We make science teaching kits and sell them to schools through educational dealers. Schools ask for a sensor glove that reads how far each finger is curled, so that a pupil's hand can command a machine on the bench.

1. Left hand, larger size, 150 a year.
2. It fits a hand about 190 mm long, a wrist of 160 to 190 mm girth, fingers up to 17 mm thick, a little finger up to 15 mm and a thumb up to 19 mm.
3. It gives five separate readings, one for each digit, from straight to 90 degrees of curl beyond the knuckle. Each signal changes by at least 1 V.
4. The wearer can make a full fist, swing the thumb 50 degrees across the palm and bend the wrist 50 degrees each way. No more than 50 g rests on the hand.
5. Our bench controller supplies 5 V and has five analogue inputs, each with 100 ohms to ground. Its lead ends in six loose 0.64 mm pins: one supply, five signals. With all five digits shorted, the glove draws no more than 400 mA.
6. Pupils can see and trace how it senses. A teacher can rebuild a damaged digit with scissors and bare hands, without heat, solder or wet glue.
7. It lasts 1,000 full fists before any repair.
8. Between lessons it stands by itself, fingers up, within 280 mm high, 190 mm wide and 130 mm deep. It stays up on a 10-degree slope.
9. It is used in dry classrooms at 10 to 30 °C.
10. It sells at a middling price, and 150 a year must carry any set-up cost.
11. We have a laser cutter, desktop printers, a small mill and lathe, a sewing machine and assembly benches. Outside suppliers do moulding, sheet metal, die cutting, turned parts and circuit assembly.

# The design

**What the hand asks for**

Nothing drives this product but the wearer, so each joint must follow the hand and resist it little. The hard case is a full fist. The back of a knuckle lies about 13 mm from its joint centre, so 90 degrees asks for 13 × 1.57 = 20 mm more length along the back of the hand. The second case is the shelf, where the empty glove must hold its own fingers up.

**Open splints, not a sewn glove**

A fabric glove would hide the sensors, and rebuilding a digit would mean sewing. Potentiometers at two joints of five digits make ten; at about 5 g each they use the whole 50 g before any structure. I choose five open splints of 0.5 mm kraft card, each with a flat bend sensor on its back and two rings round the digit. Card bends over the joints without a hinge, suits a dry room and can be cut with scissors.

Each spine is 12 mm wide. The ring finger and middle finger take a 97 mm splint, the little finger 92 mm, the index and thumb 90 mm. From the foot of the sensor films, I take the curl as two bends of 45 degrees: at 45 and 60 mm on the three long fingers, at 22 and 60 mm on the little finger and thumb. No ring is nearer than 9 mm to a bend.

Between spine and far wall, the base and tip rings leave 21.8 and 18.4 mm on the long fingers, 18.4 and 16.0 mm on the little finger, and 23.4 and 20.7 mm on the thumb. The flaps lap by 5 mm or more and are taped round the wearer's own digit.

**A sensor made from three rolls of tape**

Ready-made flex sensors usually need soldered or crimped leads, and they hide their working. Here two carbon-filled films lie between copper electrodes, and bending presses the layers together. Through both films the bulk resistance is at most 500 ohm cm × 0.02 cm / 4.4 cm² = 2.3 ohms under full-width foils, so contact between the layers sets the reading. The second film adds another dry contact face. I estimate 2,000 ohms straight and 100 bent.

Each film is 10 × 80 mm and each foil 6.35 × 70 mm. The films are staggered by 2 mm, yet each still reaches 0.8 mm past the foil on its narrow side and 5 mm at each end, so the electrodes cannot meet. The ring finger's outer electrode is 3 mm wide except for a patch over its wire. It will read differently, so each digit needs its own calibration.

Each wire ends in a bare loop between two foils, which stick to each other on both sides of the wire and through the loop's eye. A 19 mm clear tape is drawn over the layers and folded behind the card. Another binds the wires at the root.

**Wires that hold the fingers up**

Stranded wire would last longer, but it would let the splints flop and would not push into a spring contact. I use solid 22 AWG wire with a 0.64 mm core. A splint with its sensor weighs about 2 g; held level, 60 mm from the bend, it makes 0.02 N × 60 = 1.2 N mm. Two soft cores hold 2 × 70 MPa × π × 0.64³ / 32 = 3.6 N mm before they yield. The thumb, about 50 mm out from the cuff, asks for much the same.

At the cuff a finger pair's lever is some 95 mm longer, and its moment would be 3.1 N mm with the finger level. On the stand the fingers lean less than 25 degrees, which takes under half of that. The four pairs are laced through a card plate on the back of the hand. It keeps them in order between knuckles and wrist, but does not lighten the load at the wrist. The thumb's pair is twisted and goes through two holes in the cuff.

In use the fist must bend these wires: 2 × 200 MPa × 0.64³ / 6 = 17 N mm at most, about half a newton at a base ring. The price is fatigue. A right angle spread over 10 mm has a 6.4 mm radius and strains the core by 0.32 / 6.4 = 5%.

**Finding 20 mm for the fist**

The rings slide on the finger, the wires run in the plate's 6.35 mm holes, and two rubber bands between plate and cuff stretch. By estimate a wire then sees at most 2.6 N, and its taped joint holds about 6 N. Eight wires make 21 N, or about 10 N a band. The wires are cut 300 mm long and trimmed to 215 to 235 mm as they are dressed, which leaves loose loops for the wrist.

**A cuff with three settings**

A single closure at 200 mm would leave 40 mm of girth spare on the smallest wrist, over 6 mm all round. Three pairs of tabs give 200, 183 and 166 mm inside, so the spare girth is 17 mm at worst. Two tabs pass through the outer flap and a doubled rubber band holds them.

**Six pins and a common rail**

A bought 40-point breadboard takes the wires and the bench pins by push fit. Five common wires and the supply pin make six, but a strip has only five sockets, so a link wire joins two strips. Five more strips carry the signals and one is spare.

Straight, a signal is 5 × 100 / 2,100 = 0.24 V; bent, it is 2.5 V. A dead short draws 50 mA a digit, 250 mA in all.

**The stand**

A hollow oval cone stands inside the cuff. Its wall thickens from 1.6 to 9 mm at the foot, which keeps the weight low.

**Making 150 a year**

Seven card blanks a glove make 1,050 a year in six shapes. Laser cutting needs no dies, and the flaps and cuff are rolled by hand. The films are laser-cut from a polypropylene-based grade; such film is more often sold in polyethylene, so its supply has to be confirmed. The stand is printed in PLA, upside down on its flat top, so no surface needs support. Tapes are snipped from the roll.

**Assembly and repair**

1. Build each sensor on its splint, layer by layer, then close and tape the rings.
2. Stick the breadboard to the cuff, and tie the plate to the cuff with its two bands.
3. Thread the wires, trim them and plug them in with the link.
4. Close the cuff and put in the stand.

To repair a digit, the teacher unplugs two wires, draws them out and rebuilds the sensor with the same tapes.

**Check against the brief**

- Left hand: met, with the thumb on the right seen from the back.
- Volume: no dies or moulds are needed, but 150 a year isn't shown yet. The bench hours for 50 snipped tapes and foils a glove have to be worked out, and the film's supply confirmed.
- Digit thickness: met with the finger straight, with 1.0 mm to spare at the tightest ring; to be tested in a fist.
- Wrist girth: met, 166 to 200 mm inside.
- Hand length: to be tested. As they stand, the finger rings end 181 to 198 mm above the cuff, and the wires are bent to suit the wearer.
- Five readings over 90 degrees, 1 V change: to be tested; 2.3 V by estimate.
- Fist, thumb and wrist: laid out for 90 degrees at the knuckles, 60 at the thumb and 60 each way at the wrist; to be tested on hands.
- Mass on the hand: about 32 g by estimate, of 65 g with the stand; to be weighed.
- Bench connection and 400 mA: met, at 250 mA.
- Visible working and repair by hand: met, with the new wires stripped with scissors.
- 1,000 fists: missed. I estimate 100 to 1,600 before a wire breaks, and a broken wire means rebuilding that sensor. Before release the solid wires must give way to leads with 0.1 mm strands and ready-made 0.64 mm pins, which cuts the bending strain to 0.05 / 6.4 = 0.8%, and the stand must carry a flat card hand to hold the splints up instead. Whether that hand keeps them up and the glove steady on the slope, and whether the strands and the creasing foils last 1,000 full fists, has to be tested first. The model still has the solid wires and a stand without the card hand.
- Standing size: met, about 248 × 163 × 108 mm. Whether the wires keep the fingers up between lessons is to be tested.
- Slope: to be tested. The centre of mass is about 55 mm up and 15 mm inside the foot's back edge, which gives 15 degrees.
- Classroom use: card suits a dry room, and PLA softens only above 50 °C. How far the films' readings and the tapes' hold shift between 10 and 30 °C isn't shown and has to be tested.
- Price: not costed; materials and labour have to be added up before release.

Three more weak spots remain. Knuckle and wrist bend are not measured. The taped wire joints hold less under a lasting pull; they have to be tried at a steady 2.6 N, and the taped length increased if they creep. Card and foil crease in a full fist, and the wearer has to straighten them; how far this shifts the straight reading is open and must be measured before release.

design.py (build123d, millimetres) builds the pieces and their assembly, and ends with product, the parts list, where each made piece names the folder of its shop programs. Its other words: bodies: what moves as one, the first standing still; joins: how the copies of a body hold; joints: a tree, each at 0 in the pose drawn; lifted: off the floor for this move; followers: pushed along until they touch; order: each copy with the way it comes from, and how far; show: about six seconds of the product at work; flexes: a piece that bends as the hinge; slings: cloth or cord fast to two bodies; in_place: wound, tied or threaded where it sits; limbs: a latch, tab or flap that bends as part of its piece; yearly: how many are made in a year; spec: the ratings, loads, sizes and flows of such a product. Part 1 of 2:

FILE: design.py
"""Sensor glove, left hand, large size: five card splints with film bend sensors, a back plate and a cuff."""

import functools
import itertools
import math

from build123d import *


# Stock
CARD = 0.5  # kraft card
TAPE, TAPE_W, NARROW_TAPE_W = 0.05, 19, 12  # clear tape comes on two rolls and is snipped to length
FOIL, FOIL_W = 0.025, 6.35  # copper tape with conductive adhesive, likewise from the roll
FILM, FILM_GRADE = 0.1, "piezoresistive carbon-filled polyolefin film, under 500 ohm cm"
BOND = 0.01  # adhesive under a tape or foil; the films have none and lie on what is under them
CORE_D, WIRE_D = 0.64, 1.6  # solid hook-up wire, 22 AWG, UL 1007
WIRE_GRAMS = 4.9  # a metre
BAND_W, BAND_T = 3.2, 1.1  # rubber band
PUNCH_D = 6.35  # office punch
SLIT = 0.5  # a knife or scissor cut, opened so that the laser can run round it
LAP_GAP = 0.1  # between two plies of card

# Wrist form, the stand that the glove is kept on: an oval cone whose upright palm side steadies the cuff
FORM_H = 68
FORM_FOOT_R, FORM_TOP_R, FORM_TOP_W = 23, 20, 60
FORM_WALL = 1.6  # hollow
FORM_FOOT_WALL, FORM_FOOT_H = 9, 30  # the wall thickens toward the foot, so that the glove stands on a slope of 15 degrees
FORM_EDGE = 1

# Cuff: places on it are lengths along the blank from the end of its outer flap
CUFF_H, CUFF_BLANK = 50, 230
CUFF_FLAT, CUFF_R = 26, 24  # the oval: two flats and two half circles
OUTER_FLAP = 31  # on the palm side
EYES_AT, EYE_Z, EYE_W, EYE_H = (85, 133), 11, 3.5, 3
THUMB_HOLES = ((153, 32), (162.5, 39))
CLOSING_AT, CLOSING_ZS = 12, (13, 37)
TAB_AT, TAB_PITCH, TAB_PAIRS = 214, 17, 3  # roots of the sizing tabs, which step down to girths of 200, 183 and 166 inside
TAB_ROOTS = [TAB_AT - pair * TAB_PITCH for pair in range(TAB_PAIRS)]
TAB_L, TAB_W, TAB_RISE, TAB_R = 6, 5.5, 60, 0.5  # on the form, the widest setting's pair is raised

# Back plate, from the middle of its wrist edge; holes from the little finger to the index
PLATE_CORNERS = ((-33, 0), (33, 0), (43.5, 86.5), (-38, 79))
PLATE_CORNER_R = 4
WRIST_PITCH, WRIST_ROW = 15.3, 10
WRIST_HOLES = tuple(((k - 1.5) * WRIST_PITCH, WRIST_ROW) for k in range(4))
KNUCKLE_HOLES = ((-27, 67.5), (-8, 69.5), (13, 73.5), (32, 75.5))
PLATE_AT, PLATE_LEAN = (-3, -22, 66.5), 4

# A finger's frame: y along it from the foot of the films, z outward from the back of the splint
SPINE_W, RING_H = 12, 12
SHOULDER, CREASE_R, CREASE_FLAT = 0.2, 1, 1  # where a flap leaves the spine
TAILS = {"long": -11, "short": -7}  # the card backs the whole wire joint; as the insulation ends before the films, the little finger's and the thumb's run on below them
RING_SIZES = {  # bores and flat crossbar lengths of the base and the tip ring; the flaps are taped round the wearer's digit
    "finger": dict(bores=(23, 20), bars=(84, 71)),  # girths 72 and 63
    "little": dict(bores=(20, 18), bars=(84, 71)),  # girths 63 and 57
    "thumb": dict(bores=(24.5, 22), bars=(90, 80)),  # girths 77 and 69
}
BASE, TIP = 0, 1
# A splint bows over two joints of its digit. The little finger's and the thumb's base ring sits between those joints, the others' before both.
# Each fold takes half the curl and lies 9 or more from a ring, so that a fist takes at most 0.6 of the digit's room in the rings
EARLY_FOLD, LATE_FOLD, LAST_FOLD = 22, 45, 60
TIP_WRAP_AT, LITTLE_WRAP_AT = 47, 60.5
SPLINTS = {  # its tail, its rings, the foot of the base ring, its first fold, the foot of the tip wrap, and its tip
    "long": dict(tape="long", size="finger", ring=22, fold=LATE_FOLD, wrap=TIP_WRAP_AT, tip=86),
    "index": dict(tape="short", size="finger", ring=20, fold=LATE_FOLD, wrap=TIP_WRAP_AT, tip=83),
    "little": dict(tape="short", size="little", ring=38, fold=EARLY_FOLD, wrap=LITTLE_WRAP_AT, tip=85),
    "thumb": dict(tape="short", size="thumb", ring=31, fold=EARLY_FOLD, wrap=TIP_WRAP_AT, tip=83),
}
SECTIONS = ("root", "middle", "tip")  # of a splint: before, between and beyond its folds
RING_TAPE_PROUD = (0, 2)  # a ring tape goes once round its ring and over the sensor; at the tip it stands proud

# Sensor
FILM_W, FILM_L, FILM_STAGGER = 10, 80, 2
FILM_EDGE = (FILM_W - FILM_STAGGER) / 2  # of the upper film; beyond it the lower one lies free for the cover tape
FOIL_L = 70
FOIL_FOOT = (FILM_L - FOIL_L) / 2
NARROW_W, PATCH_L = 3, 7  # the ring finger's outer electrode is snipped narrow, but for a patch over the wire
TAPE_TOP = 85  # of the base and the cover tape, which begin with the card; the base tape is as wide as the spine, so that no sticky margin faces the finger
TAPE_R, TAPE_SHOULDER = 0.1, 0.05  # where a tape turns round the sensor's edge
RELIEF = 2  # snipped out of the cover tape's margins at each fold
RAMP_AT, RAMP_ANGLE, RAMP_R = 12, 14, 10  # foils and films come down off the inner wire's loop
STEP_AT, SEAL_AT, STEP_ANGLE, STEP_R = 17, 80.2, 30, 0.5  # the cover tape steps down at the end of their ramp, and onto the base tape at the tip
ROOT_WRAP_AT = -6.5  # a whole width of tape, which binds the insulated wires and both loops to the card
WRAP_LAP = 6
LOOP_R, LOOP_TOP, LOOP_END, LOOP_JOG = 1.3, 10, 5.5, 1.5  # 20 mm of bare core
PAIR_PITCH = 1.7
INNER, OUTER = SIDES = (-1, 1)  # the wire of the inner electrode lies on the little finger's side
MARGINS = ((INNER, SPINE_W / 2), (OUTER, FILM_EDGE))  # of the cover tape beyond the wire loops: side, and where it begins
STACK = {"base tape": TAPE, "foil 1": FOIL, "foil 2": FOIL, "film 1": FILM, "film 2": FILM, "foil 3": FOIL, "foil 4": FOIL, "cover tape": TAPE}
TOPS = itertools.accumulate(t + (0 if "film" in layer else BOND) for layer, t in STACK.items())
LEVELS = {layer: top - t for (layer, t), top in zip(STACK.items(), TOPS)}  # each layer's underside
COVER_Z = LEVELS["cover tape"]
STACK_H = COVER_Z + TAPE
LOOP_Z = LEVELS["foil 1"] + FOIL + CORE_D / 2
WIRE_Z = (LEVELS["foil 1"] + COVER_Z - BOND) / 2 + CORE_D  # the insulated pair fills the room between the tapes

# Pose of each finger: foot of its films, lean toward the thumb, lean toward the palm, twist; at rest each is straight
FINGERS = {
    "little": dict(splint="little", at=(-29, -16, 148.5), lean=-10, back=10, twist=26),
    "ring": dict(splint="long", at=(-10, -16, 162.5), lean=-7.5, back=13, twist=14),
    "middle": dict(splint="long", at=(15, -16, 156), lean=-5, back=15, twist=16),
    "index": dict(splint="index", at=(34.5, -15.5, 153), lean=-2, back=24, twist=-6),
    "thumb": dict(splint="thumb", at=(80.5, -16, 113), lean=13.5, back=27, twist=14),
}
CURL, KNUCKLE, THUMB_SWING, WRIST = 90, (-10, 90), (-10, 60), (-60, 60)  # ranges when worn; the curl is the sum of a splint's two folds
THUMB_AXIS = (-0.65, 0, 1)  # the thumb swings across the palm and down
SPLAYS = {"little": (0, 6, 8), "index": (0, -2, 0)}  # the outer fingers fold a little outward, clear of their neighbours

# Breadboard: 8 strips of 5 holes on the 2.54 mm grid
PITCH, STRIPS, ROWS, SOCKET = 2.54, 8, 5, 1
BOARD_L, BOARD_W, BOARD_H, BOARD_TOP = 23, 15.5, 9.5, 1.5
BOARD_AT = (1.5, 25)  # x and z on the cuff
LUG_PITCH, LUG_D, LUG_H = 13, 2.5, 8
PAD_T = 1  # adhesive foam
CLIP_W, CLIP_L, CLIP_T, CLIP_JAW, CLIP_SLIT = 1.8, 12.2, 0.2, 0.55, 0.4
PIN_L, PIN_IN = 10, 9  # stripped end, and how far it goes in
LINK_STRIPS, LINK_ROW, LINK_RISE = (0, 1), 4, 3

# Rubber bands
HITCH_TAIL = 3  # below the plate's wrist edge
COLLAR_W, COLLAR_L, COLLAR_TILT = 8, 9, 35
LINK_BANDS = {  # how far the hitch swings in its hole, and where the band crosses the cuff's rim
    "left": dict(hole=0, swing=-5, eye=0, rim=89),
    "right": dict(hole=3, swing=12, eye=1, rim=143),
}

# Wires. On the plate each pair has its sideways offsets from the line between its holes, and its spread half-way.
PAIR_STATIONS = (0.005, 0.125, 0.5, 0.95, 1, 1.06)  # of that line, from the knuckle hole to behind the wrist hole
PAIR_WAYS = {
    "little": dict(bow=(0, 0.5, 1, 1, 0.5, 1.5), spread=1.8),
    "ring": dict(bow=(0.6, 0, -1, -0.5, 0, 0.5), spread=1.8),
    "middle": dict(bow=(0.5, 2.5, 0, -1.5, -0.4, 0), spread=1.8),
    "index": dict(bow=(0.5, 0.5, 0, -0.8, -0.6, -1.5), spread=2.8),
}
PAIR_SPREAD, END_SPREAD, WRIST_HIGH = 1.8, 2.1, 1.5
PAIR_LIFT, PAIR_BEHIND = 4.2, 3.4  # off the plate
WIRE_STEP = 2
# A fist asks for about 20 mm more. The loose rings slide on the finger, the pair runs in the plate's holes or the link bands stretch, with 2.6 N a wire at most.
# Nothing is soldered: the tapes are pressed round each wire's insulation and loop, and by estimate hold 6 N.
NECK_L, THUMB_NECK_L = 7, 82  # how far beyond the splint a pair turns with its finger
RUN_BEHIND = 4  # how far it lies behind the plate before it bends with the wrist
# The wires are cut 300 long and trimmed to 215 to 235 as they are dressed, which leaves slack for a fist with the wrist bent
# Each wire's loop from the plate or the cuff to the breadboard, and its socket (strip, row)
LOOPS = {
    ("little", INNER): ((-20.5, -21, 64), (-12.5, -29, 59), (-4.5, -36.5, 58.5), (1, -46.5, 57), (5.5, -58, 53.5), (10, -63.5, 43.5), (10, -58.5, 33), (8.5, -47, 28), (6, 2)),
    ("little", OUTER): ((-17.5, -21, 66), (-10.5, -28, 61.5), (-1, -35, 61), (5, -45, 56.5), (5.5, -54, 52.5), (2, -64, 45.5), (-1, -62, 38.5), (-4, -48.5, 33.5), (1, 0)),
    ("ring", INNER): ((-5, -19.5, 65), (5, -25.5, 63), (11.5, -34.5, 58.5), (9.5, -46, 54), (7, -57, 50.5), (3, -65.5, 43), (-3, -60, 33.5), (-3.5, -48.5, 30.5), (1, 1)),
    ("ring", OUTER): ((-0.5, -19.5, 65), (9, -25, 63.5), (15.5, -33, 61.5), (17.5, -43, 58.5), (18, -53.5, 52.5), (16, -61.5, 44.5), (9, -57.5, 36.5), (6.5, -46, 32.5), (5, 0)),
    ("middle", INNER): ((5.5, -19.5, 62.5), (11, -22.5, 54.5), (16, -30.5, 51), (13, -42, 49), (6.5, -52, 48), (-0.5, -60.5, 44.5), (-5, -59, 37), (-6.5, -47.5, 33), (0, 0)),
    ("middle", OUTER): ((11.5, -20.5, 61.5), (18, -24.5, 57), (20.5, -33.5, 52.5), (21, -44, 49), (20.5, -55, 44.5), (16, -64, 37), (5.5, -59, 32.5), (4, -48, 30), (4, 1)),
    ("index", INNER): ((16, -18, 62.5), (20.5, -23, 52.5), (21.5, -34, 48.5), (14.5, -44.5, 48.5), (7.5, -55, 48.5), (-2, -63, 44.5), (-7.5, -58.5, 35.5), (-7.5, -47.5, 30.5), (0, 1)),
    ("index", OUTER): ((17, -21, 63), (20, -31.5, 57), (29.5, -40.5, 51), (27, -51.5, 47.5), (20.5, -61.5, 45.5), (10.5, -65.5, 41.5), (3, -60, 34), (1, -48, 30.5), (3, 1)),
    ("thumb", INNER): ((28, -25.5, 28), (25.5, -35, 26.5), (22, -45.5, 26.5), (17.5, -55.5, 28), (10, -61.5, 30), (0.5, -57, 29.5), (-1.5, -46.5, 27.5), (2, 2)),
    ("thumb", OUTER): ((32, -24.5, 24), (27.5, -37, 22.5), (23, -47.5, 24), (18, -57.5, 26.5), (6.5, -64.5, 29.5), (-2, -57.5, 29), (-4, -47, 27.5), (1, 2)),
}
THUMB_LEAD = ((72.5, -22, 97.5), (62, -20, 85), (56, -16, 69), (46, -8, 51.5))
THUMB_TWIST, TWIST_STEP, TWIST_R = 750, 50, 0.95  # degrees in all, degrees from point to point, radius
THUMB_INSIDE = 2  # between the two holes

# Worked-out places
PLATE = Pos(*PLATE_AT) * Rot(0, PLATE_LEAN, 0) * Rot(90, 0, 0)
BOARD = Pos(BOARD_AT[0], -CUFF_R - PAD_T, BOARD_AT[1]) * Rot(90, 0, 0)
HAND = {name: Pos(*f["at"]) * Rot(0, f["lean"], 0) * Rot(-f["back"], 0, 0) * Rot(0, 0, f["twist"]) * Rot(90, 0, 0) for name, f in FINGERS.items()}


# Folded strips. A strip's steps are flats (a length) and bends (angle, inside radius); a positive angle folds up.
def developed(step, t):
    """The length of blank that a step takes."""
    return math.radians(abs(step[0])) * (step[1] + t / 2) if isinstance(step, tuple) else step


def fold_edges(steps, t, level, start, heading):
    """The edges, one a step, that run through a folded strip at a level above its underside."""
    way, edges = Vector(1, 0).rotate(Axis.Z, heading), []
    at = Vector(*start) + way.rotate(Axis.Z, 90) * level
    with BuildLine():
        for step in steps:
            if isinstance(step, tuple):
                angle, r = step
                edge = JernArc(at, way, r + t - level if angle > 0 else r + level, angle)
            else:
                edge = Line(at, at + way * step)
            at, way = edge @ 1, edge % 1
            edges.append(edge)
    return edges


def fold_line(steps, t, level, start, heading):
    return Wire(fold_edges(steps, t, level, start, heading))


def folded(steps, t, start=(0, 0), heading=0):
    """The section of a folded strip whose underside begins at start."""
    under, over = (fold_line(steps, t, level, start, heading) for level in (0, t))
    with BuildSketch() as section:
        with BuildLine():
            add([under, over])
            Line(under @ 0, over @ 0)
            Line(under @ 1, over @ 1)
        make_face()
    return section.sketch


def ramp(drop, t, angle, r):
    """Steps that bring a strip down by drop, and the length that they span."""
    a, mid = math.radians(angle), r + t / 2
    slope = (drop - 2 * mid * (1 - math.cos(a))) / math.sin(a)
    return [(-angle, r), slope, (angle, r)], 2 * mid * math.sin(a) + slope * math.cos(a)


def point(frame, *at):
    return (frame * Pos(*at)).position


# Wrist form and cuff
def form_section(z, wall=0):
    """The cone's oval at a height, so far inside its skin."""
    share = z / FORM_H
    r, flat = FORM_FOOT_R + (FORM_TOP_R - FORM_FOOT_R) * share, CUFF_FLAT + (FORM_TOP_W - 2 * FORM_TOP_R - CUFF_FLAT) * share
    with BuildSketch(Plane((0, FORM_FOOT_R - r, z))) as section:
        SlotCenterToCenter(flat, 2 * (r - wall))
    return section.sketch


def make_wrist_form():
    room = ((0, FORM_FOOT_WALL), (FORM_FOOT_H, FORM_WALL), (FORM_H - FORM_WALL, FORM_WALL))
    with BuildPart() as form:
        loft([form_section(0), form_section(FORM_H)])
        chamfer(form.faces().sort_by(Axis.Z)[-1].edges(), FORM_EDGE)
        loft([form_section(z, wall) for z, wall in room], ruled=True, mode=Mode.SUBTRACT)
    return form.part


def cuff_steps():
    """Outer flap, little-finger side, back of the wrist, thumb side and inner flap."""
    inner = CUFF_R - CARD
    steps = [OUTER_FLAP, (180, inner + (CARD + LAP_GAP) / 2), CUFF_FLAT, (180, inner)]
    return steps + [CUFF_BLANK - sum(developed(step, CARD) for step in steps)]


CUFF_START = (OUTER_FLAP - CUFF_FLAT / 2, CUFF_R + CARD + LAP_GAP)
CUFF_LINE = fold_line(cuff_steps(), CARD, CARD / 2, CUFF_START, 180)


def on_cuff(length, z):
    """The plane of the card there: x along the blank, y up, z outward."""
    way = CUFF_LINE.tangent_at(length / CUFF_BLANK)
    return Plane(CUFF_LINE.position_at(length / CUFF_BLANK) + Vector(0, 0, z), x_dir=way, z_dir=way.cross(Vector(0, 0, 1)))


def tab_cut(hollow=False):
    """The U round a sizing tab, whose root is at the origin; hollow takes the tab away too."""
    with BuildSketch() as cut:
        Rectangle(TAB_L + SLIT, TAB_W + 2 * SLIT, align=(Align.MAX, Align.CENTER))
        if not hollow:
            Rectangle(TAB_L, TAB_W, align=(Align.MAX, Align.CENTER), mode=Mode.SUBTRACT)
    return cut.sketch


def eye_cut():
    """A square eye for a link band, with its slit down to the cuff's lower edge."""
    with BuildSketch() as cut:
        Rectangle(EYE_W, EYE_H)
        Rectangle(SLIT, EYE_Z + SLIT, align=(Align.CENTER, Align.MAX))
    return cut.sketch


def tab_steps():
    return [(TAB_RISE, TAB_R), TAB_L - developed((TAB_RISE, TAB_R), CARD)]


def make_cuff():
    steps = cuff_steps()
    with BuildPart() as cuff:
        extrude(folded(steps[2:], CARD, (-CUFF_FLAT / 2, -CUFF_R)), CUFF_H, dir=(0, 0, 1))
        for z in CLOSING_ZS:
            for at in TAB_ROOTS:
                middle = on_cuff(at - TAB_L / 2, z)
                extrude(middle * Pos(TAB_L / 2, 0) * tab_cut(hollow=at == TAB_AT), 2 * CARD, both=True, mode=Mode.SUBTRACT)
        extrude(folded(steps[:2], CARD, CUFF_START, 180), CUFF_H, dir=(0, 0, 1))
        with Locations(*(on_cuff(CLOSING_AT, z) for z in CLOSING_ZS)):
            Cylinder(PUNCH_D / 2, CARD + LAP_GAP, mode=Mode.SUBTRACT)
        with Locations(*(on_cuff(*hole) for hole in THUMB_HOLES)):
            Cylinder(PUNCH_D / 2, 4 * CARD, mode=Mode.SUBTRACT)
        for length in EYES_AT:
            extrude(on_cuff(length, EYE_Z) * eye_cut(), CARD, both=True, mode=Mode.SUBTRACT)
        for z in CLOSING_ZS:
            foot = on_cuff(TAB_AT, z).origin
            extrude(Pos(0, 0, z) * folded(tab_steps(), CARD, (foot.X, foot.Y - CARD / 2)), TAB_W / 2, both=True)
    return cuff.part


def plate_outline():
    with BuildSketch() as outline:
        Polygon(*PLATE_CORNERS, align=None)
        fillet(outline.vertices(), PLATE_CORNER_R)
        with Locations(*WRIST_HOLES, *KNUCKLE_HOLES):
            Circle(PUNCH_D / 2, mode=Mode.SUBTRACT)
    return outline.sketch


def make_back_plate():
    with BuildPart() as plate:
        extrude(plate_outline(), CARD)
    return plate.part


# Splints
def ring_depth(d):
    """How far the middle of a ring lies under the back of the splint."""
    arm = d / 2 + CARD + LAP_GAP - CREASE_R
    return CARD + CREASE_R + math.sqrt(arm**2 + CREASE_FLAT**2 - (SPINE_W / 2 + SHOULDER) ** 2)


def flap_steps(d, bar, outer):
    """One flap from the spine's edge: a crease, a short flat and the roll. The outer flap laps over the inner one."""
    r, half = d / 2 + (CARD + LAP_GAP) * outer, SPINE_W / 2 + SHOULDER
    span = math.hypot(half, ring_depth(d) - CARD - CREASE_R)
    flat = math.sqrt(span**2 - (r - CREASE_R) ** 2)
    steps = [SHOULDER, (-math.degrees(math.atan2(flat, r - CREASE_R) + math.asin(half / span)), CREASE_R), flat]
    rest = (bar - SPINE_W) / 2 - sum(developed(step, CARD) for step in steps)
    return steps + [(-math.degrees(rest / (r + CARD / 2)), r)]


def rings(kind):
    """Foot, bore and crossbar length of a splint's two rings."""
    s = SPLINTS[kind]
    size = RING_SIZES[s["size"]]
    return list(zip((s["ring"], s["tip"] - RING_H), size["bores"], size["bars"]))


def spine_ends(kind):
    return TAILS[SPLINTS[kind]["tape"]], SPLINTS[kind]["tip"]


def section_ends(kind, section):
    """Foot and top of a section of a splint's tapes."""
    edges = (spine_ends(kind)[0], SPLINTS[kind]["fold"], LAST_FOLD, TAPE_TOP)
    return dict(zip(SECTIONS, itertools.pairwise(edges)))[section]


def across(side, foot, top):
    """The plane across the spine half-way between foot and top: x toward that side, y outward."""
    return Plane((0, (foot + top) / 2, 0), x_dir=(side, 0, 0), z_dir=(0, -side, 0))


def splint(kind):
    tail, tip = spine_ends(kind)
    with BuildPart() as part:
        with Locations((0, tail, 0)):
            Box(SPINE_W, tip - tail, CARD, align=(Align.CENTER, Align.MIN, Align.MAX))
        for foot, d, bar in rings(kind):
            for side in SIDES:
                extrude(across(side, foot, foot + RING_H) * folded(flap_steps(d, bar, side > 0), CARD, (SPINE_W / 2, -CARD)), RING_H / 2, both=True)
    return part.part


def make_long_splint():
    return splint("long")


def make_index_splint():
    return splint("index")


def make_little_splint():
    return splint("little")


def make_thumb_splint():
    return splint("thumb")


def off_flap(d, bar, outer, height):
    """Where a tape that lies level at a height turns down onto a flap: how far out, by what angle, and the flat before the flap's roll."""
    _, (crease, _), _, (_, r) = flap_steps(d, bar, outer)
    a, rise = math.radians(-crease), ring_depth(d) + height - TAPE_R
    out = (r + CARD - TAPE_R - rise * math.cos(a)) / math.sin(a)
    return out, -crease, rise * math.sin(a) - out * math.cos(a)


def ring_tape_steps(size, which):
    """Over the sensor, round the outer flap, down off its end, round the inner flap and up over its own start."""
    d, bar = RING_SIZES[size]["bores"][which], RING_SIZES[size]["bars"][which]
    low, high, past = d / 2 + CARD, d / 2 + 2 * CARD + LAP_GAP, SHOULDER
    span = math.hypot(past, high - CARD)
    turn = math.degrees(math.atan2(past, high - CARD) + math.acos((low - CARD) / span))
    slope = math.sqrt(span**2 - (low - CARD) ** 2)
    out, down, flat = off_flap(d, bar, True, STACK_H + BOND)
    back, up, rise = off_flap(d, bar, False, STACK_H + TAPE + 2 * BOND)
    roll = -flap_steps(d, bar, True)[-1][0]
    outer = [WRAP_LAP / 2 + out, (-down, TAPE_R), flat, (-roll, high), past, (-turn, CARD), slope]
    return outer + [(down + roll + turn + up - 360, low), rise, (-up, TAPE_R), back + WRAP_LAP / 2]


def ring_tape(size, which):
    """It closes the ring, and the sensor's edges where the flaps leave the spine."""
    with BuildPart() as tape:
        extrude(Plane.XZ * folded(ring_tape_steps(size, which), TAPE, (-WRAP_LAP / 2, STACK_H + BOND)), NARROW_TAPE_W, dir=(0, 1, 0))
    return tape.part


def make_base_ring_tape():
    return ring_tape("finger", BASE)


def make_tip_ring_tape():
    return ring_tape("finger", TIP)


def make_little_base_ring_tape():
    return ring_tape("little", BASE)


def make_little_tip_ring_tape():
    return ring_tape("little", TIP)


def make_thumb_base_ring_tape():
    return ring_tape("thumb", BASE)


def make_thumb_tip_ring_tape():
    return ring_tape("thumb", TIP)


def band_feet(name):
    """Where the tapes that go round a finger's splint begin, beyond the root wrap."""
    kind = FINGERS[name]["splint"]
    base, tip = (foot + proud for (foot, _, _), proud in zip(rings(kind), RING_TAPE_PROUD))
    return {"tip wrap": SPLINTS[kind]["wrap"], "base ring": base, "tip ring": tip}


def round_splint(name, what):
    return HAND[name] * Pos(0, band_feet(name)[what], 0)


# Sensor layers, each with its underside at z = 0 where it lies flat. They are limp, and take their shapes as they are pressed on.
# Each tape and foil is one uncut strip, drawn in three parts so that it can bend at the folds: root, middle and tip
def layer_steps(t, foot, top, raised):
    """A flat layer, or one that is raised at its foot by the inner wire's loop."""
    if not raised:
        return [top - foot]
    down, span = ramp(CORE_D, t, RAMP_ANGLE, RAMP_R)
    return [RAMP_AT - foot, *down, top - RAMP_AT - span]


def layer(t, edge, raised):
    """The edge is half its outline, as (half width, y) from its foot to its top."""
    foot, top = edge[0][1], edge[-1][1]
    with BuildPart() as part:
        extrude(Plane.YZ * folded(layer_steps(t, foot, top, raised), t, (foot, raised * CORE_D)), SPINE_W, both=True)
        with BuildSketch():
            Polygon(*edge, *((-x, y) for x, y in reversed(edge)), align=None)
        extrude(amount=2 * WIRE_D, both=True, mode=Mode.INTERSECT)
    return part.part


def part_of(strip, kind, section):
    foot, top = section_ends(kind, section)
    with BuildPart() as part:
        add(strip)
        with Locations((0, foot, 0)):
            Box(TAPE_W, top - foot, TAPE_W, align=(Align.CENTER, Align.MIN, Align.CENTER), mode=Mode.INTERSECT)
    return part.part


def make_resistive_film():
    return layer(FILM, [(FILM_W / 2, 0), (FILM_W / 2, FILM_L)], True)


def base_tape(kind, section):
    return layer(TAPE, [(NARROW_TAPE_W / 2, y) for y in section_ends(kind, section)], False)


def make_long_base_tape():
    return base_tape("long", "root")


def make_index_base_tape():
    return base_tape("index", "root")


def make_short_base_tape():
    return base_tape("little", "root")


def make_base_tape_middle():
    return base_tape("long", "middle")


def make_long_base_tape_middle():
    return base_tape("little", "middle")


def make_base_tape_tip():
    return base_tape("long", "tip")


def hairpin(side, foot, end, z):
    """The middle line of a wire's loop: up from foot, round, and back down to end."""
    x, back = side * PAIR_PITCH / 2, side * (PAIR_PITCH / 2 - 2 * LOOP_R)
    with BuildLine() as path:
        Line((x, foot, z), (x, LOOP_TOP, z))
        ThreePointArc((x, LOOP_TOP, z), ((x + back) / 2, LOOP_TOP + LOOP_R, z), (back, LOOP_TOP, z))
        Line((back, LOOP_TOP, z), (back, end, z))
    return path.wire()


def bead(side, z, wall):
    """The ridge that a loop raises in a foil that lies at z, so far outside the foil's sticky face."""
    r, path = CORE_D / 2 + BOND, hairpin(side, FOIL_FOOT, FOIL_FOOT, z)
    with BuildPart() as ridge:
        with BuildSketch(Plane(path @ 0, x_dir=(1, 0, 0), z_dir=(0, -1, 0))):
            with Locations((0, CORE_D - r)):
                Circle(r + wall)
            Rectangle(2 * (r + wall), CORE_D - r, align=(Align.CENTER, Align.MIN))
            Rectangle(WIRE_D, WIRE_D, align=(Align.CENTER, Align.MAX), mode=Mode.SUBTRACT)
        sweep(path=path)
    return ridge.part


def electrode(kind, section, raised=False, narrow=False, over=None):
    """Over a loop, the foil is pressed down on both sides of the wire and through the eye: it sticks to the foil below."""
    # Its edges are drawn straight where the ridge takes them in
    wide, patch, top = FOIL_W / 2, FOIL_FOOT + PATCH_L, FOIL_FOOT + FOIL_L
    edge = [(wide, FOIL_FOOT), (wide, patch), (NARROW_W / 2, patch), (NARROW_W / 2, top)] if narrow else [(wide, FOIL_FOOT), (wide, top)]
    with BuildPart() as foil:
        add(layer(FOIL, edge, raised))
        if over:
            add(bead(over, raised * CORE_D, FOIL))
            add(bead(over, raised * CORE_D, 0), mode=Mode.SUBTRACT)
    return part_of(foil.part, kind, section)


def make_flat_electrode():
    return electrode("long", "root")


def make_short_flat_electrode():
    return electrode("little", "root")


def make_ridged_electrode():
    return electrode("long", "root", over=INNER)


def make_short_ridged_electrode():
    return electrode("little", "root", over=INNER)


def make_stepped_electrode():
    return electrode("long", "root", raised=True)


def make_short_stepped_electrode():
    return electrode("little", "root", raised=True)


def make_narrow_stepped_electrode():
    return electrode("long", "root", raised=True, narrow=True)


def make_top_electrode():
    return electrode("long", "root", raised=True, over=OUTER)


def make_short_top_electrode():
    return electrode("little", "root", raised=True, over=OUTER)


def make_narrow_top_electrode():
    return electrode("long", "root", raised=True, narrow=True, over=OUTER)


def make_electrode_middle():
    return electrode("long", "middle")


def make_long_electrode_middle():
    return electrode("little", "middle")


def make_narrow_electrode_middle():
    return electrode("long", "middle", narrow=True)


def make_electrode_tip():
    return electrode("long", "tip")


def make_narrow_electrode_tip():
    return electrode("long", "tip", narrow=True)


def cover_step():
    """Down from the root, where it lies over both wire loops."""
    return ramp(2 * CORE_D, TAPE, STEP_ANGLE, STEP_R)


def cover_steps():
    """Along the cover tape, from the foot of the films."""
    down, span = cover_step()
    seal, seal_span = ramp(COVER_Z - LEVELS["foil 1"], TAPE, STEP_ANGLE, STEP_R)
    return [STEP_AT, *down, SEAL_AT - STEP_AT - span, *seal, TAPE_TOP - SEAL_AT - seal_span]


def margins(kind):
    """Foot and top of the lengths beyond the wire loops over which the cover tape's margins are folded: they are snipped at the rings and the folds."""
    sizes, last = SPLINTS[kind], min(rings(other)[TIP][0] for other in SPLINTS)
    snips = [(sizes["ring"] - LAP_GAP, sizes["ring"] + RING_H + LAP_GAP), *((fold - RELIEF / 2, fold + RELIEF / 2) for fold in (sizes["fold"], LAST_FOLD))]
    ends = [STEP_AT + cover_step()[1] + SLIT, *itertools.chain(*sorted(snips)), last - LAP_GAP]
    return [(foot, top) for foot, top in zip(ends[::2], ends[1::2]) if top - foot > RELIEF]


def tucked(steps, start, height):
    """A margin that has come from so far out on the cover to the spine's edge goes on: down past the layers and the card, and in behind it."""
    corner = (-90, TAPE_R)
    steps = [*steps, corner, height + CARD + BOND - 2 * TAPE_R, corner]
    return steps + [TAPE_W / 2 - start - sum(developed(step, TAPE) for step in steps)]


def margin_steps(start):
    """From so far out on the cover, and onto the lower film if that lies free."""
    if start == SPINE_W / 2:
        return tucked([TAPE_SHOULDER], start, COVER_Z)
    height = LEVELS["film 1"] + FILM + BOND
    down, span = ramp(COVER_Z - height, TAPE, STEP_ANGLE, TAPE_R)
    return tucked([TAPE_SHOULDER, *down, SPINE_W / 2 - start - span], start, height)


def tail_steps():
    """From the middle of the cover: pressed round a wire's insulation and down onto the base tape."""
    r, low, foot_r = COVER_Z + 2 * CORE_D - WIRE_Z, LEVELS["foil 1"], TAPE_R + TAPE
    flat = SPINE_W / 2 + TAPE_SHOULDER - PAIR_PITCH / 2 - r - foot_r
    return tucked([PAIR_PITCH / 2, (-90, r), WIRE_Z - low - foot_r, (90, TAPE_R), flat], 0, low)


def root_steps():
    """From the middle of the cover, level over the loops; it has the tail's steps, laid flat."""
    flats = [developed(step, TAPE) for step in tail_steps()[:4]]
    return tucked([*flats, SPINE_W / 2 + TAPE_SHOULDER - sum(flats)], 0, COVER_Z + 2 * CORE_D)


def cover_section(steps, y):
    """Half the cover's section there, with an edge for each step."""
    under, over = (fold_edges(steps, TAPE, level, (0, 2 * CORE_D), 0) for level in (0, TAPE))
    rim = Wire([*under, Edge.make_line(under[-1] @ 1, over[-1] @ 1), *reversed(over), Edge.make_line(over[0] @ 0, under[0] @ 0)])
    return across(OUTER, y, y) * Face(rim)


@functools.cache
def cover_tape(kind):
    """Drawn taut over the outer electrode and stuck behind the splint, it shuts the layers in and presses them together; its tail grips the pair."""
    low = margins(kind)
    stations = ((tail_steps(), spine_ends(kind)[0]), (tail_steps(), -LOOP_JOG), (root_steps(), 0), (root_steps(), STEP_AT - LAP_GAP))
    with BuildPart() as cover:
        loft([cover_section(*station) for station in stations], ruled=True)
        mirror(about=Plane.YZ)
        extrude(Plane.YZ * folded(cover_steps(), TAPE, (0, 2 * CORE_D)), SPINE_W / 2, both=True)
        with Locations((FILM_EDGE, low[0][0] - SLIT, 0)):
            Box(SPINE_W, low[-1][1] - low[0][0] + 2 * SLIT, CARD, align=(Align.MIN, Align.MIN, Align.CENTER), mode=Mode.SUBTRACT)
        for (side, start), (foot, top) in itertools.product(MARGINS, low):
            extrude(across(side, foot, top) * folded(margin_steps(start), TAPE, (start, 0)), (top - foot) / 2, both=True)
    return cover.part


def cover_part(kind, section):
    return part_of(cover_tape(kind), kind, section)


def make_long_cover_tape():
    return cover_part("long", "root")


def make_index_cover_tape():
    return cover_part("index", "root")


def make_short_cover_tape():
    return cover_part("little", "root")


def make_cover_tape_middle():
    return cover_part("long", "middle")


def make_little_cover_tape_middle():
    return cover_part("little", "middle")


def make_thumb_cover_tape_middle():
    return cover_part("thumb", "middle")


def make_cover_tape_tip():
    return cover_part("long", "tip")


def wrap(width, loops):
    """From behind the splint round the stack and the cover tape's margins, and back, where the ends lap."""
    top, bottom, r = STACK_H + loops * CORE_D + BOND, -CARD - TAPE - 2 * BOND, TAPE_R + TAPE + BOND
    over, side, corner = SPINE_W + 2 * TAPE_SHOULDER, top - bottom - 2 * r, (-90, r)
    back = (over + WRAP_LAP) / 2
    steps = [back, corner, side, corner, over, corner, side + TAPE + BOND, corner, back]
    with BuildPart() as part:
        extrude(Plane.XZ * folded(steps, TAPE, (WRAP_LAP / 2, bottom), 180), width, dir=(0, 1, 0))
    return part.part


def make_root_wrap():
    return wrap(TAPE_W, 2)


def make_tip_wrap():
    return wrap(NARROW_TAPE_W, 0)


# Breadboard
def socket(strip, row):
    return ((strip - (STRIPS - 1) / 2) * PITCH, ((ROWS - 1) / 2 - row) * PITCH)


def make_breadboard():
    with BuildPart() as board:
        Box(BOARD_L, BOARD_W, BOARD_H, align=(Align.CENTER, Align.CENTER, Align.MIN))
        for side, mode in ((1, Mode.ADD), (-1, Mode.SUBTRACT)):
            with Locations((0, side * BOARD_W / 2, 0)), GridLocations(LUG_PITCH, 0, 2, 1):
                Cylinder(LUG_D / 2, LUG_H if side > 0 else BOARD_H, align=(Align.CENTER, Align.CENTER, Align.MIN), mode=mode)
        with BuildSketch():
            with GridLocations(PITCH, 0, STRIPS, 1):
                Rectangle(CLIP_W, CLIP_L)
        extrude(amount=BOARD_H - BOARD_TOP, mode=Mode.SUBTRACT)
        with BuildSketch():
            with GridLocations(PITCH, PITCH, STRIPS, ROWS):
                Rectangle(SOCKET, SOCKET)
        extrude(amount=BOARD_H, mode=Mode.SUBTRACT)
    return board.part


def make_breadboard_clip():
    """A channel whose five pairs of fingers close to less than the wire's core."""
    top, wide, jaw = BOARD_H - BOARD_TOP, CLIP_W / 2, CLIP_JAW / 2
    inside = [(wide - CLIP_T, CLIP_T), (wide - CLIP_T, top / 4), (jaw, top * 0.6), (jaw, top * 0.85), (wide - CLIP_T, top)]
    half = [(wide, 0), *((x + CLIP_T, z) for x, z in inside[1:]), *reversed(inside)]
    with BuildPart() as clip:
        with BuildSketch(Plane.XZ):
            Polygon(*half, *((-x, z) for x, z in reversed(half)), align=None)
        extrude(amount=CLIP_L / 2, both=True)
        with Locations((0, 0, top / 4)), GridLocations(0, PITCH, 1, ROWS - 1):
            Box(CLIP_W, CLIP_SLIT, top, align=(Align.CENTER, Align.CENTER, Align.MIN), mode=Mode.SUBTRACT)
    return clip.part


def make_breadboard_pad():
    with BuildPart() as pad:
        Box(BOARD_L, BOARD_W - LUG_D, PAD_T, align=(Align.CENTER, Align.CENTER, Align.MAX))
    return pad.part


# Rubber bands
def link_band(side):
    """Hitched through a wrist hole of the plate, down the outside of the cuff, through its eye and up inside."""
    # The hitch's strands are drawn as one, with a closed collar
    band = LINK_BANDS[side]
    x, y = WRIST_HOLES[band["hole"]]
    eye, off = EYES_AT[band["eye"]], (CARD + BAND_T + LAP_GAP) / 2
    leg = y + HITCH_TAIL - math.sqrt((PUNCH_D / 2) ** 2 - (BAND_W / 2) ** 2)
    knot = PLATE * Pos(x, y) * Rot(0, 0, band["swing"]) * Pos(0, -y - HITCH_TAIL, CARD / 2)
    eye_top = EYE_Z + EYE_H / 2
    with BuildPart() as part:
        extrude(Plane(knot * Plane.YZ.location) * folded([leg, (-180, CARD / 2), leg], 2 * BAND_T, (0, CARD / 2)), BAND_W / 2, both=True)
        with BuildSketch(Plane(knot * Rot(-COLLAR_TILT, 0, 0))):
            RectangleRounded(COLLAR_W, COLLAR_L, COLLAR_W / 2 - 0.5)
            RectangleRounded(COLLAR_W - 2 * BAND_T, COLLAR_L - 2 * BAND_T, COLLAR_W / 2 - 0.5 - BAND_T, mode=Mode.SUBTRACT)
        extrude(amount=BAND_W / 2, both=True)
        for out in (1, -1):
            way = [on_cuff(eye + (band["rim"] - eye) * k / 4, eye_top + (CUFF_H - eye_top) * k / 4).offset(out * off) for k in range(5)]
            way.append(Plane(knot * Pos(0, 1, out * BAND_T * 0.6)))
            for place in way:
                with BuildSketch(Plane(place.origin, x_dir=place.x_dir, z_dir=place.y_dir)):
                    Rectangle(BAND_W, BAND_T)
            loft(ruled=True)
        turn = on_cuff(eye, eye_top)
        extrude(Plane(turn.origin, x_dir=turn.z_dir, z_dir=-turn.x_dir) * folded([(-180, off - BAND_T / 2)], BAND_T, (off - BAND_T / 2, 0), -90), BAND_W / 2, both=True)
    return part.part


def make_left_link_band():
    return link_band("left")


def make_right_link_band():
    return link_band("right")


def make_closing_band():
    """Stretched by a third and doubled round both raised tabs, which lean over it."""
    # Its two turns are drawn as one, on the palm side
    wide = CARD / math.sin(math.radians(TAB_RISE)) + LAP_GAP
    long = CLOSING_ZS[1] - CLOSING_ZS[0] + TAB_W + wide
    with BuildPart() as band:
        with BuildSketch():
            SlotOverall(long + 4 * BAND_T, wide + 4 * BAND_T, rotation=90)
            SlotOverall(long, wide, rotation=90, mode=Mode.SUBTRACT)
        extrude(amount=BAND_W, dir=Vector(1, 0, 0).rotate(Axis.Y, -TAB_RISE))
    return band.part


def closing_band_place():
    """On the outer flap, where the middle plane of the tabs comes through it."""
    rise, face = math.radians(TAB_RISE), CUFF_START[1]
    foot, mid = on_cuff(TAB_AT, 0).origin, TAB_R + CARD / 2
    x = foot.X + mid * math.sin(rise) + (face - foot.Y - mid * (1 - math.cos(rise))) / math.tan(rise)
    return Pos(x, face, sum(CLOSING_ZS) / 2) * Rot(-90, 0, 0)


# Wires. Each is one uncut length, drawn in parts so that it can bend at the joints: bare loop, neck, run, tail and bare pin
def rounds(path, start, end):
    """Sections of a wire every few millimetres between two lengths along its path."""
    count, across, sections = math.ceil((end - start) / WIRE_STEP), Vector(1, 0, 0), []
    for k in range(count + 1):
        share = (start + (end - start) * k / count) / path.length
        way = path % share
        across = (across - way * across.dot(way)).normalized()
        with BuildSketch(Plane(path @ share, x_dir=across, z_dir=way)) as section:
            Circle(WIRE_D / 2)
        sections.append(section.sketch)
    return sections


def make_wire_loop():
    """The inner wire's loop, about the middle of the pair; the outer wire's is the same, turned over."""
    x, z = -PAIR_PITCH / 2, LOOP_Z - WIRE_Z
    with BuildLine() as path:
        Spline((x, -LOOP_JOG, 0), (x, 0, z), tangents=((0, 1, 0), (0, 1, 0)))
        add(hairpin(INNER, 0, LOOP_END, z))
    with BuildPart() as loop:
        with BuildSketch(Plane((x, -LOOP_JOG, 0), z_dir=(0, 1, 0))):
            Circle(CORE_D / 2)
        sweep(path=path.wire())
    return loop.part


def pin_top(strip, row):
    """Where the insulation ends over a socket."""
    return point(BOARD, *socket(strip, row), BOARD_H - PIN_IN + PIN_L)


def make_link_wire():
    """Joins the two common strips."""
    a, b = (pin_top(strip, LINK_ROW) for strip in LINK_STRIPS)
    out = Vector(0, -LINK_RISE, 0)
    with BuildLine() as path:
        Line(a, a + out)
        ThreePointArc(a + out, (a + b) / 2 + out - Vector(0, PITCH / 2, 0), b + out)
        Line(b + out, b)
    with BuildPart() as link:
        with BuildSketch(Plane(a, z_dir=out)):
            Circle(WIRE_D / 2)
        sweep(path=path.wire())
        with Locations(Plane(a, z_dir=-out), Plane(b, z_dir=-out)):
            Cylinder(CORE_D / 2, PIN_L, align=(Align.CENTER, Align.CENTER, Align.MIN))
    return link.part


def root(name):
    """The lowest end of a finger's splint and tapes."""
    return spine_ends(FINGERS[name]["splint"])[0]


def sensor_points(name, side):
    """Where a wire's insulation begins, and where it leaves the splint."""
    return [point(HAND[name], side * PAIR_PITCH / 2, y, WIRE_Z) for y in (-LOOP_JOG, root(name))]


def plate_points(name, side):
    """Out through the knuckle hole, down the outer face and back through the wrist hole."""
    k, way = ON_PLATE.index(name), PAIR_WAYS[name]
    top, low = Vector(*KNUCKLE_HOLES[k]), Vector(*WRIST_HOLES[k]) + Vector(0, WRIST_HIGH)
    lifts = (CARD / 2, PAIR_LIFT, PAIR_LIFT, PAIR_LIFT, CARD / 2, -PAIR_BEHIND)
    spreads = (PAIR_SPREAD, PAIR_SPREAD, way["spread"], PAIR_SPREAD, PAIR_SPREAD, END_SPREAD)
    return [point(PLATE, top + (low - top) * f + Vector(bow + side * spread / 2, 0, lift)) for f, bow, lift, spread in zip(PAIR_STATIONS, way["bow"], lifts, spreads)]


def thumb_points(side):
    """Twisted down to the cuff, in through the upper hole and out through the lower."""
    lower, upper = (on_cuff(*hole) for hole in THUMB_HOLES)
    ways = (-Plane(HAND["thumb"]).y_dir, (upper.origin - Vector(THUMB_LEAD[-1])).normalized())
    middle = Spline(point(HAND["thumb"], 0, root("thumb"), WIRE_Z), *THUMB_LEAD, upper.origin, tangents=ways, tangent_scalars=(1, 1))
    count, points = THUMB_TWIST // TWIST_STEP, []
    for k in range(1, count):
        across = Vector(0, 1, 0).cross(middle % (k / count)).normalized() * -side * TWIST_R
        points.append(middle @ (k / count) + across.rotate(Axis((0, 0, 0), middle % (k / count)), THUMB_TWIST * k / count))
    inside = on_cuff(*((a + b) / 2 for a, b in zip(*THUMB_HOLES))).offset(-THUMB_INSIDE)
    across = inside.z_dir.cross(lower.origin - upper.origin).normalized() * side * TWIST_R
    return points + [place.origin + across for place in (upper, inside, lower)]


@functools.cache
def wire_path(name, side):
    """A wire's way from under the tapes to the breadboard."""
    start, leaves = sensor_points(name, side)
    *loop, hole = LOOPS[name, side]
    between = thumb_points(side) if name == "thumb" else plate_points(name, side)
    with BuildLine() as path:
        Line(start, leaves)
        Spline(leaves, *between, *loop, pin_top(*hole), tangents=((leaves - start).normalized(), (0, 1, 0)), tangent_scalars=(1, 1))
    return path.wire()


def neck_length(name):
    return -root(name) - LOOP_JOG + (THUMB_NECK_L if name == "thumb" else NECK_L)


def run_end(name, side):
    """How far along a wire its tail begins."""
    path = wire_path(name, side)
    return path.param_at_point(plate_points(name, side)[-1]) * path.length + RUN_BEHIND


def neck(name):
    """Where a pair bends at the knuckle."""
    with BuildPart() as pair:
        for side in SIDES:
            loft(rounds(wire_path(name, side), 0, neck_length(name)))
    return pair.part


def make_finger_runs():
    """Where the four pairs are laced through the plate."""
    with BuildPart() as wires:
        for name, side in itertools.product(ON_PLATE, SIDES):
            loft(rounds(wire_path(name, side), neck_length(name), run_end(name, side)))
    return wires.part


def tail_start(name, side):
    return neck_length(name) if name == "thumb" else run_end(name, side)


def tails(*names):
    """The loops to the breadboard, with their pins."""
    with BuildPart() as wires:
        for name, side in itertools.product(names, SIDES):
            path = wire_path(name, side)
            loft(rounds(path, tail_start(name, side), path.length))
            with Locations(Plane(path @ 1, z_dir=path % 1)):
                Cylinder(CORE_D / 2, PIN_L, align=(Align.CENTER, Align.CENTER, Align.MIN))
    return wires.part


def make_little_neck():
    return neck("little")


def make_ring_neck():
    return neck("ring")


def make_middle_neck():
    return neck("middle")


def make_index_neck():
    return neck("index")


def make_finger_tails():
    return tails(*ON_PLATE)


def make_thumb_neck():
    return neck("thumb")


def make_thumb_tails():
    return tails("thumb")


# Which fingers take which pieces
ALL, ON_PLATE = list(FINGERS), list(PAIR_WAYS)
LONG = [name for name in ALL if FINGERS[name]["splint"] == "long"]
ALIKE = [name for name in ALL if SPLINTS[FINGERS[name]["splint"]]["size"] == "finger"]  # in their rings and folds
SHORT = [name for name in ALL if name not in ALIKE]
WIDE = [name for name in ALIKE if name != "ring"]  # in their outer electrode
FOILS, FILMS = ([level for level in STACK if stuff in level] for stuff in ("foil", "film"))
INNER_FOILS, OUTER_FOILS = FOILS[:2], FOILS[2:]


def each(names, *levels):
    return list(itertools.product(names, levels))


STRIPS_IN_PARTS = {  # for each section of the tapes and foils: its pieces, and the finger and layer of each copy
    "root": {
        "Long base tape": each(LONG, "base tape"),
        "Index base tape": each(["index"], "base tape"),
        "Short base tape": each(SHORT, "base tape"),
        "Flat electrode": each(ALIKE, "foil 1"),
        "Short flat electrode": each(SHORT, "foil 1"),
        "Ridged electrode": each(ALIKE, "foil 2"),
        "Short ridged electrode": each(SHORT, "foil 2"),
        "Stepped electrode": each(WIDE, "foil 3"),
        "Short stepped electrode": each(SHORT, "foil 3"),
        "Narrow stepped electrode": each(["ring"], "foil 3"),
        "Top electrode": each(WIDE, "foil 4"),
        "Short top electrode": each(SHORT, "foil 4"),
        "Narrow top electrode": each(["ring"], "foil 4"),
        "Long cover tape": each(LONG, "cover tape"),
        "Index cover tape": each(["index"], "cover tape"),
        "Short cover tape": each(SHORT, "cover tape"),
    },
    "middle": {
        "Base tape middle": each(ALIKE, "base tape"),
        "Long base tape middle": each(SHORT, "base tape"),
        "Electrode middle": each(ALIKE, *INNER_FOILS) + each(WIDE, *OUTER_FOILS),
        "Long electrode middle": each(SHORT, *FOILS),
        "Narrow electrode middle": each(["ring"], *OUTER_FOILS),
        "Cover tape middle": each(ALIKE, "cover tape"),
        "Little cover tape middle": each(["little"], "cover tape"),
        "Thumb cover tape middle": each(["thumb"], "cover tape"),
    },
    "tip": {
        "Base tape tip": each(ALL, "base tape"),
        "Electrode tip": each(ALL, *INNER_FOILS) + each(WIDE + SHORT, *OUTER_FOILS),
        "Narrow electrode tip": each(["ring"], *OUTER_FOILS),
        "Cover tape tip": each(ALL, "cover tape"),
    },
}
LAID = {piece: places for pieces in STRIPS_IN_PARTS.values() for piece, places in pieces.items()}


def laid(name, level, shift=0):
    return HAND[name] * Pos(shift, 0, LEVELS[level])


def stuck_on(piece, shape):
    return [laid(name, level) * shape for name, level in LAID[piece]]

if __name__ == "__main__":
    long_splint, base_ring_tape, tip_ring_tape, film = make_long_splint(), make_base_ring_tape(), make_tip_ring_tape(), make_resistive_film()
    root_wrap, tip_wrap, loop, clip = make_root_wrap(), make_tip_wrap(), make_wire_loop(), make_breadboard_clip()
    assembly = Compound(children=[
        make_cuff(),  # Cuff-1
        make_wrist_form(),  # Wrist form-1
        PLATE * make_back_plate(),  # Back plate-1
        make_left_link_band(),  # Left link band-1
        make_right_link_band(),  # Right link band-1
        closing_band_place() * make_closing_band(),  # Closing band-1
        BOARD * make_breadboard(),  # Breadboard-1
        BOARD * make_breadboard_pad(),  # Breadboard pad-1
        *[BOARD * Pos(socket(strip, 0)[0], 0, 0) * clip for strip in range(STRIPS)],  # Breadboard clip
        HAND["little"] * make_little_splint(),  # Little splint-1
        *[HAND[n] * long_splint for n in LONG],  # Long splint
        HAND["index"] * make_index_splint(),  # Index splint-1
        HAND["thumb"] * make_thumb_splint(),  # Thumb splint-1
        *[round_splint(n, "base ring") * base_ring_tape for n in ALIKE],  # Base ring tape
        *[round_splint(n, "tip ring") * tip_ring_tape for n in ALIKE],  # Tip ring tape
        round_splint("little", "base ring") * make_little_base_ring_tape(),  # Little base ring tape-1
        round_splint("little", "tip ring") * make_little_tip_ring_tape(),  # Little tip ring tape-1
        round_splint("thumb", "base ring") * make_thumb_base_ring_tape(),  # Thumb base ring tape-1
        round_splint("thumb", "tip ring") * make_thumb_tip_ring_tape(),  # Thumb tip ring tape-1
        *[laid(n, "film 1", FILM_STAGGER / 2) * film for n in ALL],  # Resistive film
        *[laid(n, "film 2", -FILM_STAGGER / 2) * film for n in ALL],  # Resistive film
        *stuck_on("Long base tape", make_long_base_tape()),  # Long base tape
        *stuck_on("Index base tape", make_index_base_tape()),  # Index base tape
        *stuck_on("Short base tape", make_short_base_tape()),  # Short base tape
        *stuck_on("Flat electrode", make_flat_electrode()),  # Flat electrode
        *stuck_on("Short flat electrode", make_short_flat_electrode()),  # Short flat electrode
        *stuck_on("Ridged electrode", make_ridged_electrode()),  # Ridged electrode
        *stuck_on("Short ridged electrode", make_short_ridged_electrode()),  # Short ridged electrode
        *stuck_on("Stepped electrode", make_stepped_electrode()),  # Stepped electrode
        *stuck_on("Short stepped electrode", make_short_stepped_electrode()),  # Short stepped electrode
        *stuck_on("Narrow stepped electrode", make_narrow_stepped_electrode()),  # Narrow stepped electrode
        *stuck_on("Top electrode", make_top_electrode()),  # Top electrode
        *stuck_on("Short top electrode", make_short_top_electrode()),  # Short top electrode
        *stuck_on("Narrow top electrode", make_narrow_top_electrode()),  # Narrow top electrode
        *stuck_on("Long cover tape", make_long_cover_tape()),  # Long cover tape
        *stuck_on("Index cover tape", make_index_cover_tape()),  # Index cover tape
        *stuck_on("Short cover tape", make_short_cover_tape()),  # Short cover tape
        *stuck_on("Base tape middle", make_base_tape_middle()),  # Base tape middle
        *stuck_on("Long base tape middle", make_long_base_tape_middle()),  # Long base tape middle
        *stuck_on("Electrode middle", make_electrode_middle()),  # Electrode middle
        *stuck_on("Long electrode middle", make_long_electrode_middle()),  # Long electrode middle
        *stuck_on("Narrow electrode middle", make_narrow_electrode_middle()),  # Narrow electrode middle
        *stuck_on("Cover tape middle", make_cover_tape_middle()),  # Cover tape middle
        *stuck_on("Little cover tape middle", make_little_cover_tape_middle()),  # Little cover tape middle
        *stuck_on("Thumb cover tape middle", make_thumb_cover_tape_middle()),  # Thumb cover tape middle
        *stuck_on("Base tape tip", make_base_tape_tip()),  # Base tape tip
        *stuck_on("Electrode tip", make_electrode_tip()),  # Electrode tip
        *stuck_on("Narrow electrode tip", make_narrow_electrode_tip()),  # Narrow electrode tip
        *stuck_on("Cover tape tip", make_cover_tape_tip()),  # Cover tape tip
        *[HAND[n] * Pos(0, ROOT_WRAP_AT, 0) * root_wrap for n in ALL],  # Root wrap
        *[round_splint(n, "tip wrap") * tip_wrap for n in ALL],  # Tip wrap
        *[HAND[n] * Pos(0, 0, WIRE_Z) * Rot(0, turn, 0) * loop for n in ALL for turn in (0, 180)],  # Wire loop
        make_little_neck(),  # Little neck-1
        make_ring_neck(),  # Ring neck-1
        make_middle_neck(),  # Middle neck-1
        make_index_neck(),  # Index neck-1
        make_finger_runs(),  # Finger runs-1
        make_finger_tails(),  # Finger tails-1
        make_thumb_neck(),  # Thumb neck-1
        make_thumb_tails(),  # Thumb tails-1
        make_link_wire(),  # Link wire-1
    ])


def copies(name):
    """The copies of one finger that are drawn whole, by what they are to it."""
    k, title = ALL.index(name) + 1, name.capitalize()
    r = ALIKE.index(name) + 1 if name in ALIKE else 0
    return {
        "splint": f"Long splint-{LONG.index(name) + 1}" if name in LONG else f"{title} splint-1",
        "inner loop": f"Wire loop-{2 * k - 1}",
        "film 1": f"Resistive film-{k}",
        "film 2": f"Resistive film-{k + len(ALL)}",
        "outer loop": f"Wire loop-{2 * k}",
        "root wrap": f"Root wrap-{k}",
        "tip wrap": f"Tip wrap-{k}",
        "base ring": f"Base ring tape-{r}" if r else f"{title} base ring tape-1",
        "tip ring": f"Tip ring tape-{r}" if r else f"{title} tip ring tape-1",
        "neck": f"{title} neck-1",
    }


def strips(name, section):
    """The copies that are a finger's tapes and foils in one section, by layer."""
    return {level: f"{piece}-{k + 1}" for piece, places in STRIPS_IN_PARTS[section].items() for k, (finger, level) in enumerate(places) if finger == name}


def strips_of(*levels):
    return [piece for piece, places in LAID.items() if places[0][1] in levels]


def bands(name, section):
    """Which of the ring tapes and the tip wrap lie in a section."""
    foot, top = section_ends(FINGERS[name]["splint"], section)
    return [what for what, y in band_feet(name).items() if foot < y < top]


def finger_bodies(name):
    """The wires hold the root of the sensor; the rest turns with the middle of the splint."""
    parts = copies(name)
    on_wires = [*strips(name, "root").values(), *(parts[what] for what in ("inner loop", "outer loop", "root wrap", "neck"))]
    rest = [*parts.values(), *strips(name, "middle").values(), *strips(name, "tip").values()]
    return {name: on_wires, f"{name} sensor": [copy for copy in rest if copy not in on_wires]}


# Faces that the tapes' and foils' own adhesive holds; the faces under the two films are dry, and the cover tape presses them together.
LAYERED = [("base tape", "foil 1"), ("foil 1", "foil 2"), ("foil 3", "foil 4"), ("foil 4", "cover tape")]
ON_CARD = [("splint", "base tape"), ("splint", "cover tape")]
STUCK = {
    "root": [*LAYERED, *each(INNER_FOILS, "inner loop"), *each(OUTER_FOILS, "outer loop"), *each(["cover tape"], "neck", "base tape", "root wrap")],
    "middle": [*LAYERED, *ON_CARD, ("film 1", "cover tape"), ("film 2", "foil 3")],
    "tip": [*LAYERED, *ON_CARD],
}


def stuck(name):
    pairs = []
    for section in SECTIONS:
        parts = {**copies(name), **strips(name, section)}
        wound = [("cover tape" if what == "tip wrap" else "splint", what) for what in bands(name, section)]
        pairs += [(parts[a], parts[b]) for a, b in STUCK[section] + wound]
    return pairs


def knuckle(name):
    """The pair of wires bends just below the splint; the thumb's twisted lead swings at the cuff."""
    joint = {"name": f"{name} knuckle", "type": "hinge", "on": "cuff" if name == "thumb" else "hand", "moves": name, "flexes": copies(name)["neck"]}
    if name == "thumb":
        return {**joint, "at": THUMB_LEAD[-1], "axis": THUMB_AXIS, "range": THUMB_SWING}
    axis = -Plane(Rot(*SPLAYS.get(name, (0, 0, 0))) * PLATE).x_dir
    return {**joint, "at": tuple(point(HAND[name], 0, root(name) - 1, WIRE_Z)), "axis": tuple(axis), "range": KNUCKLE}


def fold(name, y, way=1):
    """A line across the card about which half the curl turns."""
    return {"at": tuple(point(HAND[name], 0, y, -CARD / 2)), "axis": tuple(-way * Plane(HAND[name]).x_dir), "range": [0, CURL / 2]}


def bow(name):
    """The first fold."""
    y = SPLINTS[FINGERS[name]["splint"]]["fold"]
    return {"name": f"{name} bow", "type": "hinge", "on": name, "moves": f"{name} sensor", "flexes": copies(name)["splint"], **fold(name, y)}


def limb_name(name, level, section):
    return f"{name} curl" if (level, section) == ("splint", "tip") else f"{name} {level} {section}"


def limb(name, level, section):
    """Card and films run on through both folds: their root stays with the wires, and their tip turns with the tip ring."""
    parts, first = copies(name), SPLINTS[FINGERS[name]["splint"]]["fold"]
    foot, top, line = (LAST_FOLD, 2 * FILM_L, fold(name, LAST_FOLD)) if section == "tip" else (-FILM_L, first, fold(name, first, -1))
    entry = {"name": limb_name(name, level, section), "of": parts[level], "box": [[-FILM_L, foot, -FILM_L], [FILM_L, top, FILM_L]], **line}
    if level == "splint":
        entry["with"] = [parts[what] for what in bands(name, section)] + (list(strips(name, section).values()) if section == "tip" else [])
    return entry


def followers(name):
    against = [(limb_name(name, "splint", "root"), strips(name, "root")["base tape"], -1)]
    for section in ("root", "tip"):
        lower, upper = (limb_name(name, level, section) for level in FILMS)
        against += [(lower, strips(name, section)["foil 2"], 1), (upper, lower, 1)]
    return [{"joint": one, "between": [one, other], "toward": toward} for one, other, toward in against]


def sensor_steps(name):
    parts, back = copies(name), tuple(Plane(HAND[name]).z_dir)

    def whole(what):
        return [parts[what]] if what in parts else [strips(name, section)[what] for section in SECTIONS]

    steps = [{"put": whole("splint")}]
    steps += [{"put": whole(what), "from": back, "travel": 10} for what in ("base tape", "foil 1", "inner loop", "foil 2", *FILMS, "foil 3", "outer loop", "foil 4")]
    steps.append({"put": whole("neck"), "in_place": "threaded"})  # each wire is laid in whole with its loop
    return steps + [{"put": whole(what), "in_place": "wound"} for what in ("cover tape", "root wrap", "tip wrap", "base ring", "tip ring")]


def grip(**shares):
    move = {}
    for name, share in shares.items():
        move[f"{name} knuckle"] = share * (THUMB_SWING if name == "thumb" else KNUCKLE)[1]
        move[f"{name} bow"] = move[f"{name} curl"] = share * CURL / 2
    return move


def made(material, finish, *names, **more):
    return {name: {"folder": name.lower().replace(" ", "_"), "material": material, "finish": finish, **more} for name in names}


def bought(what, finish, *names, **more):
    return {name: {"bought": what, "finish": finish, **more} for name in names}


def insulated():
    """The insulated parts of the ten wires, with their masses."""
    lengths = {f"{name.capitalize()} neck": len(SIDES) * neck_length(name) for name in ALL}
    lengths["Finger runs"] = sum(run_end(name, side) - neck_length(name) for name in ON_PLATE for side in SIDES)
    for piece, names in (("Finger tails", ON_PLATE), ("Thumb tails", ["thumb"])):
        lengths[piece] = sum(wire_path(name, side).length - tail_start(name, side) for name in names for side in SIDES)
    return {piece: {"bought": HOOK_UP, "finish": "black plastic", "flexible": True, "grams": round(mm * WIRE_GRAMS / 1000, 2)} for piece, mm in lengths.items()}
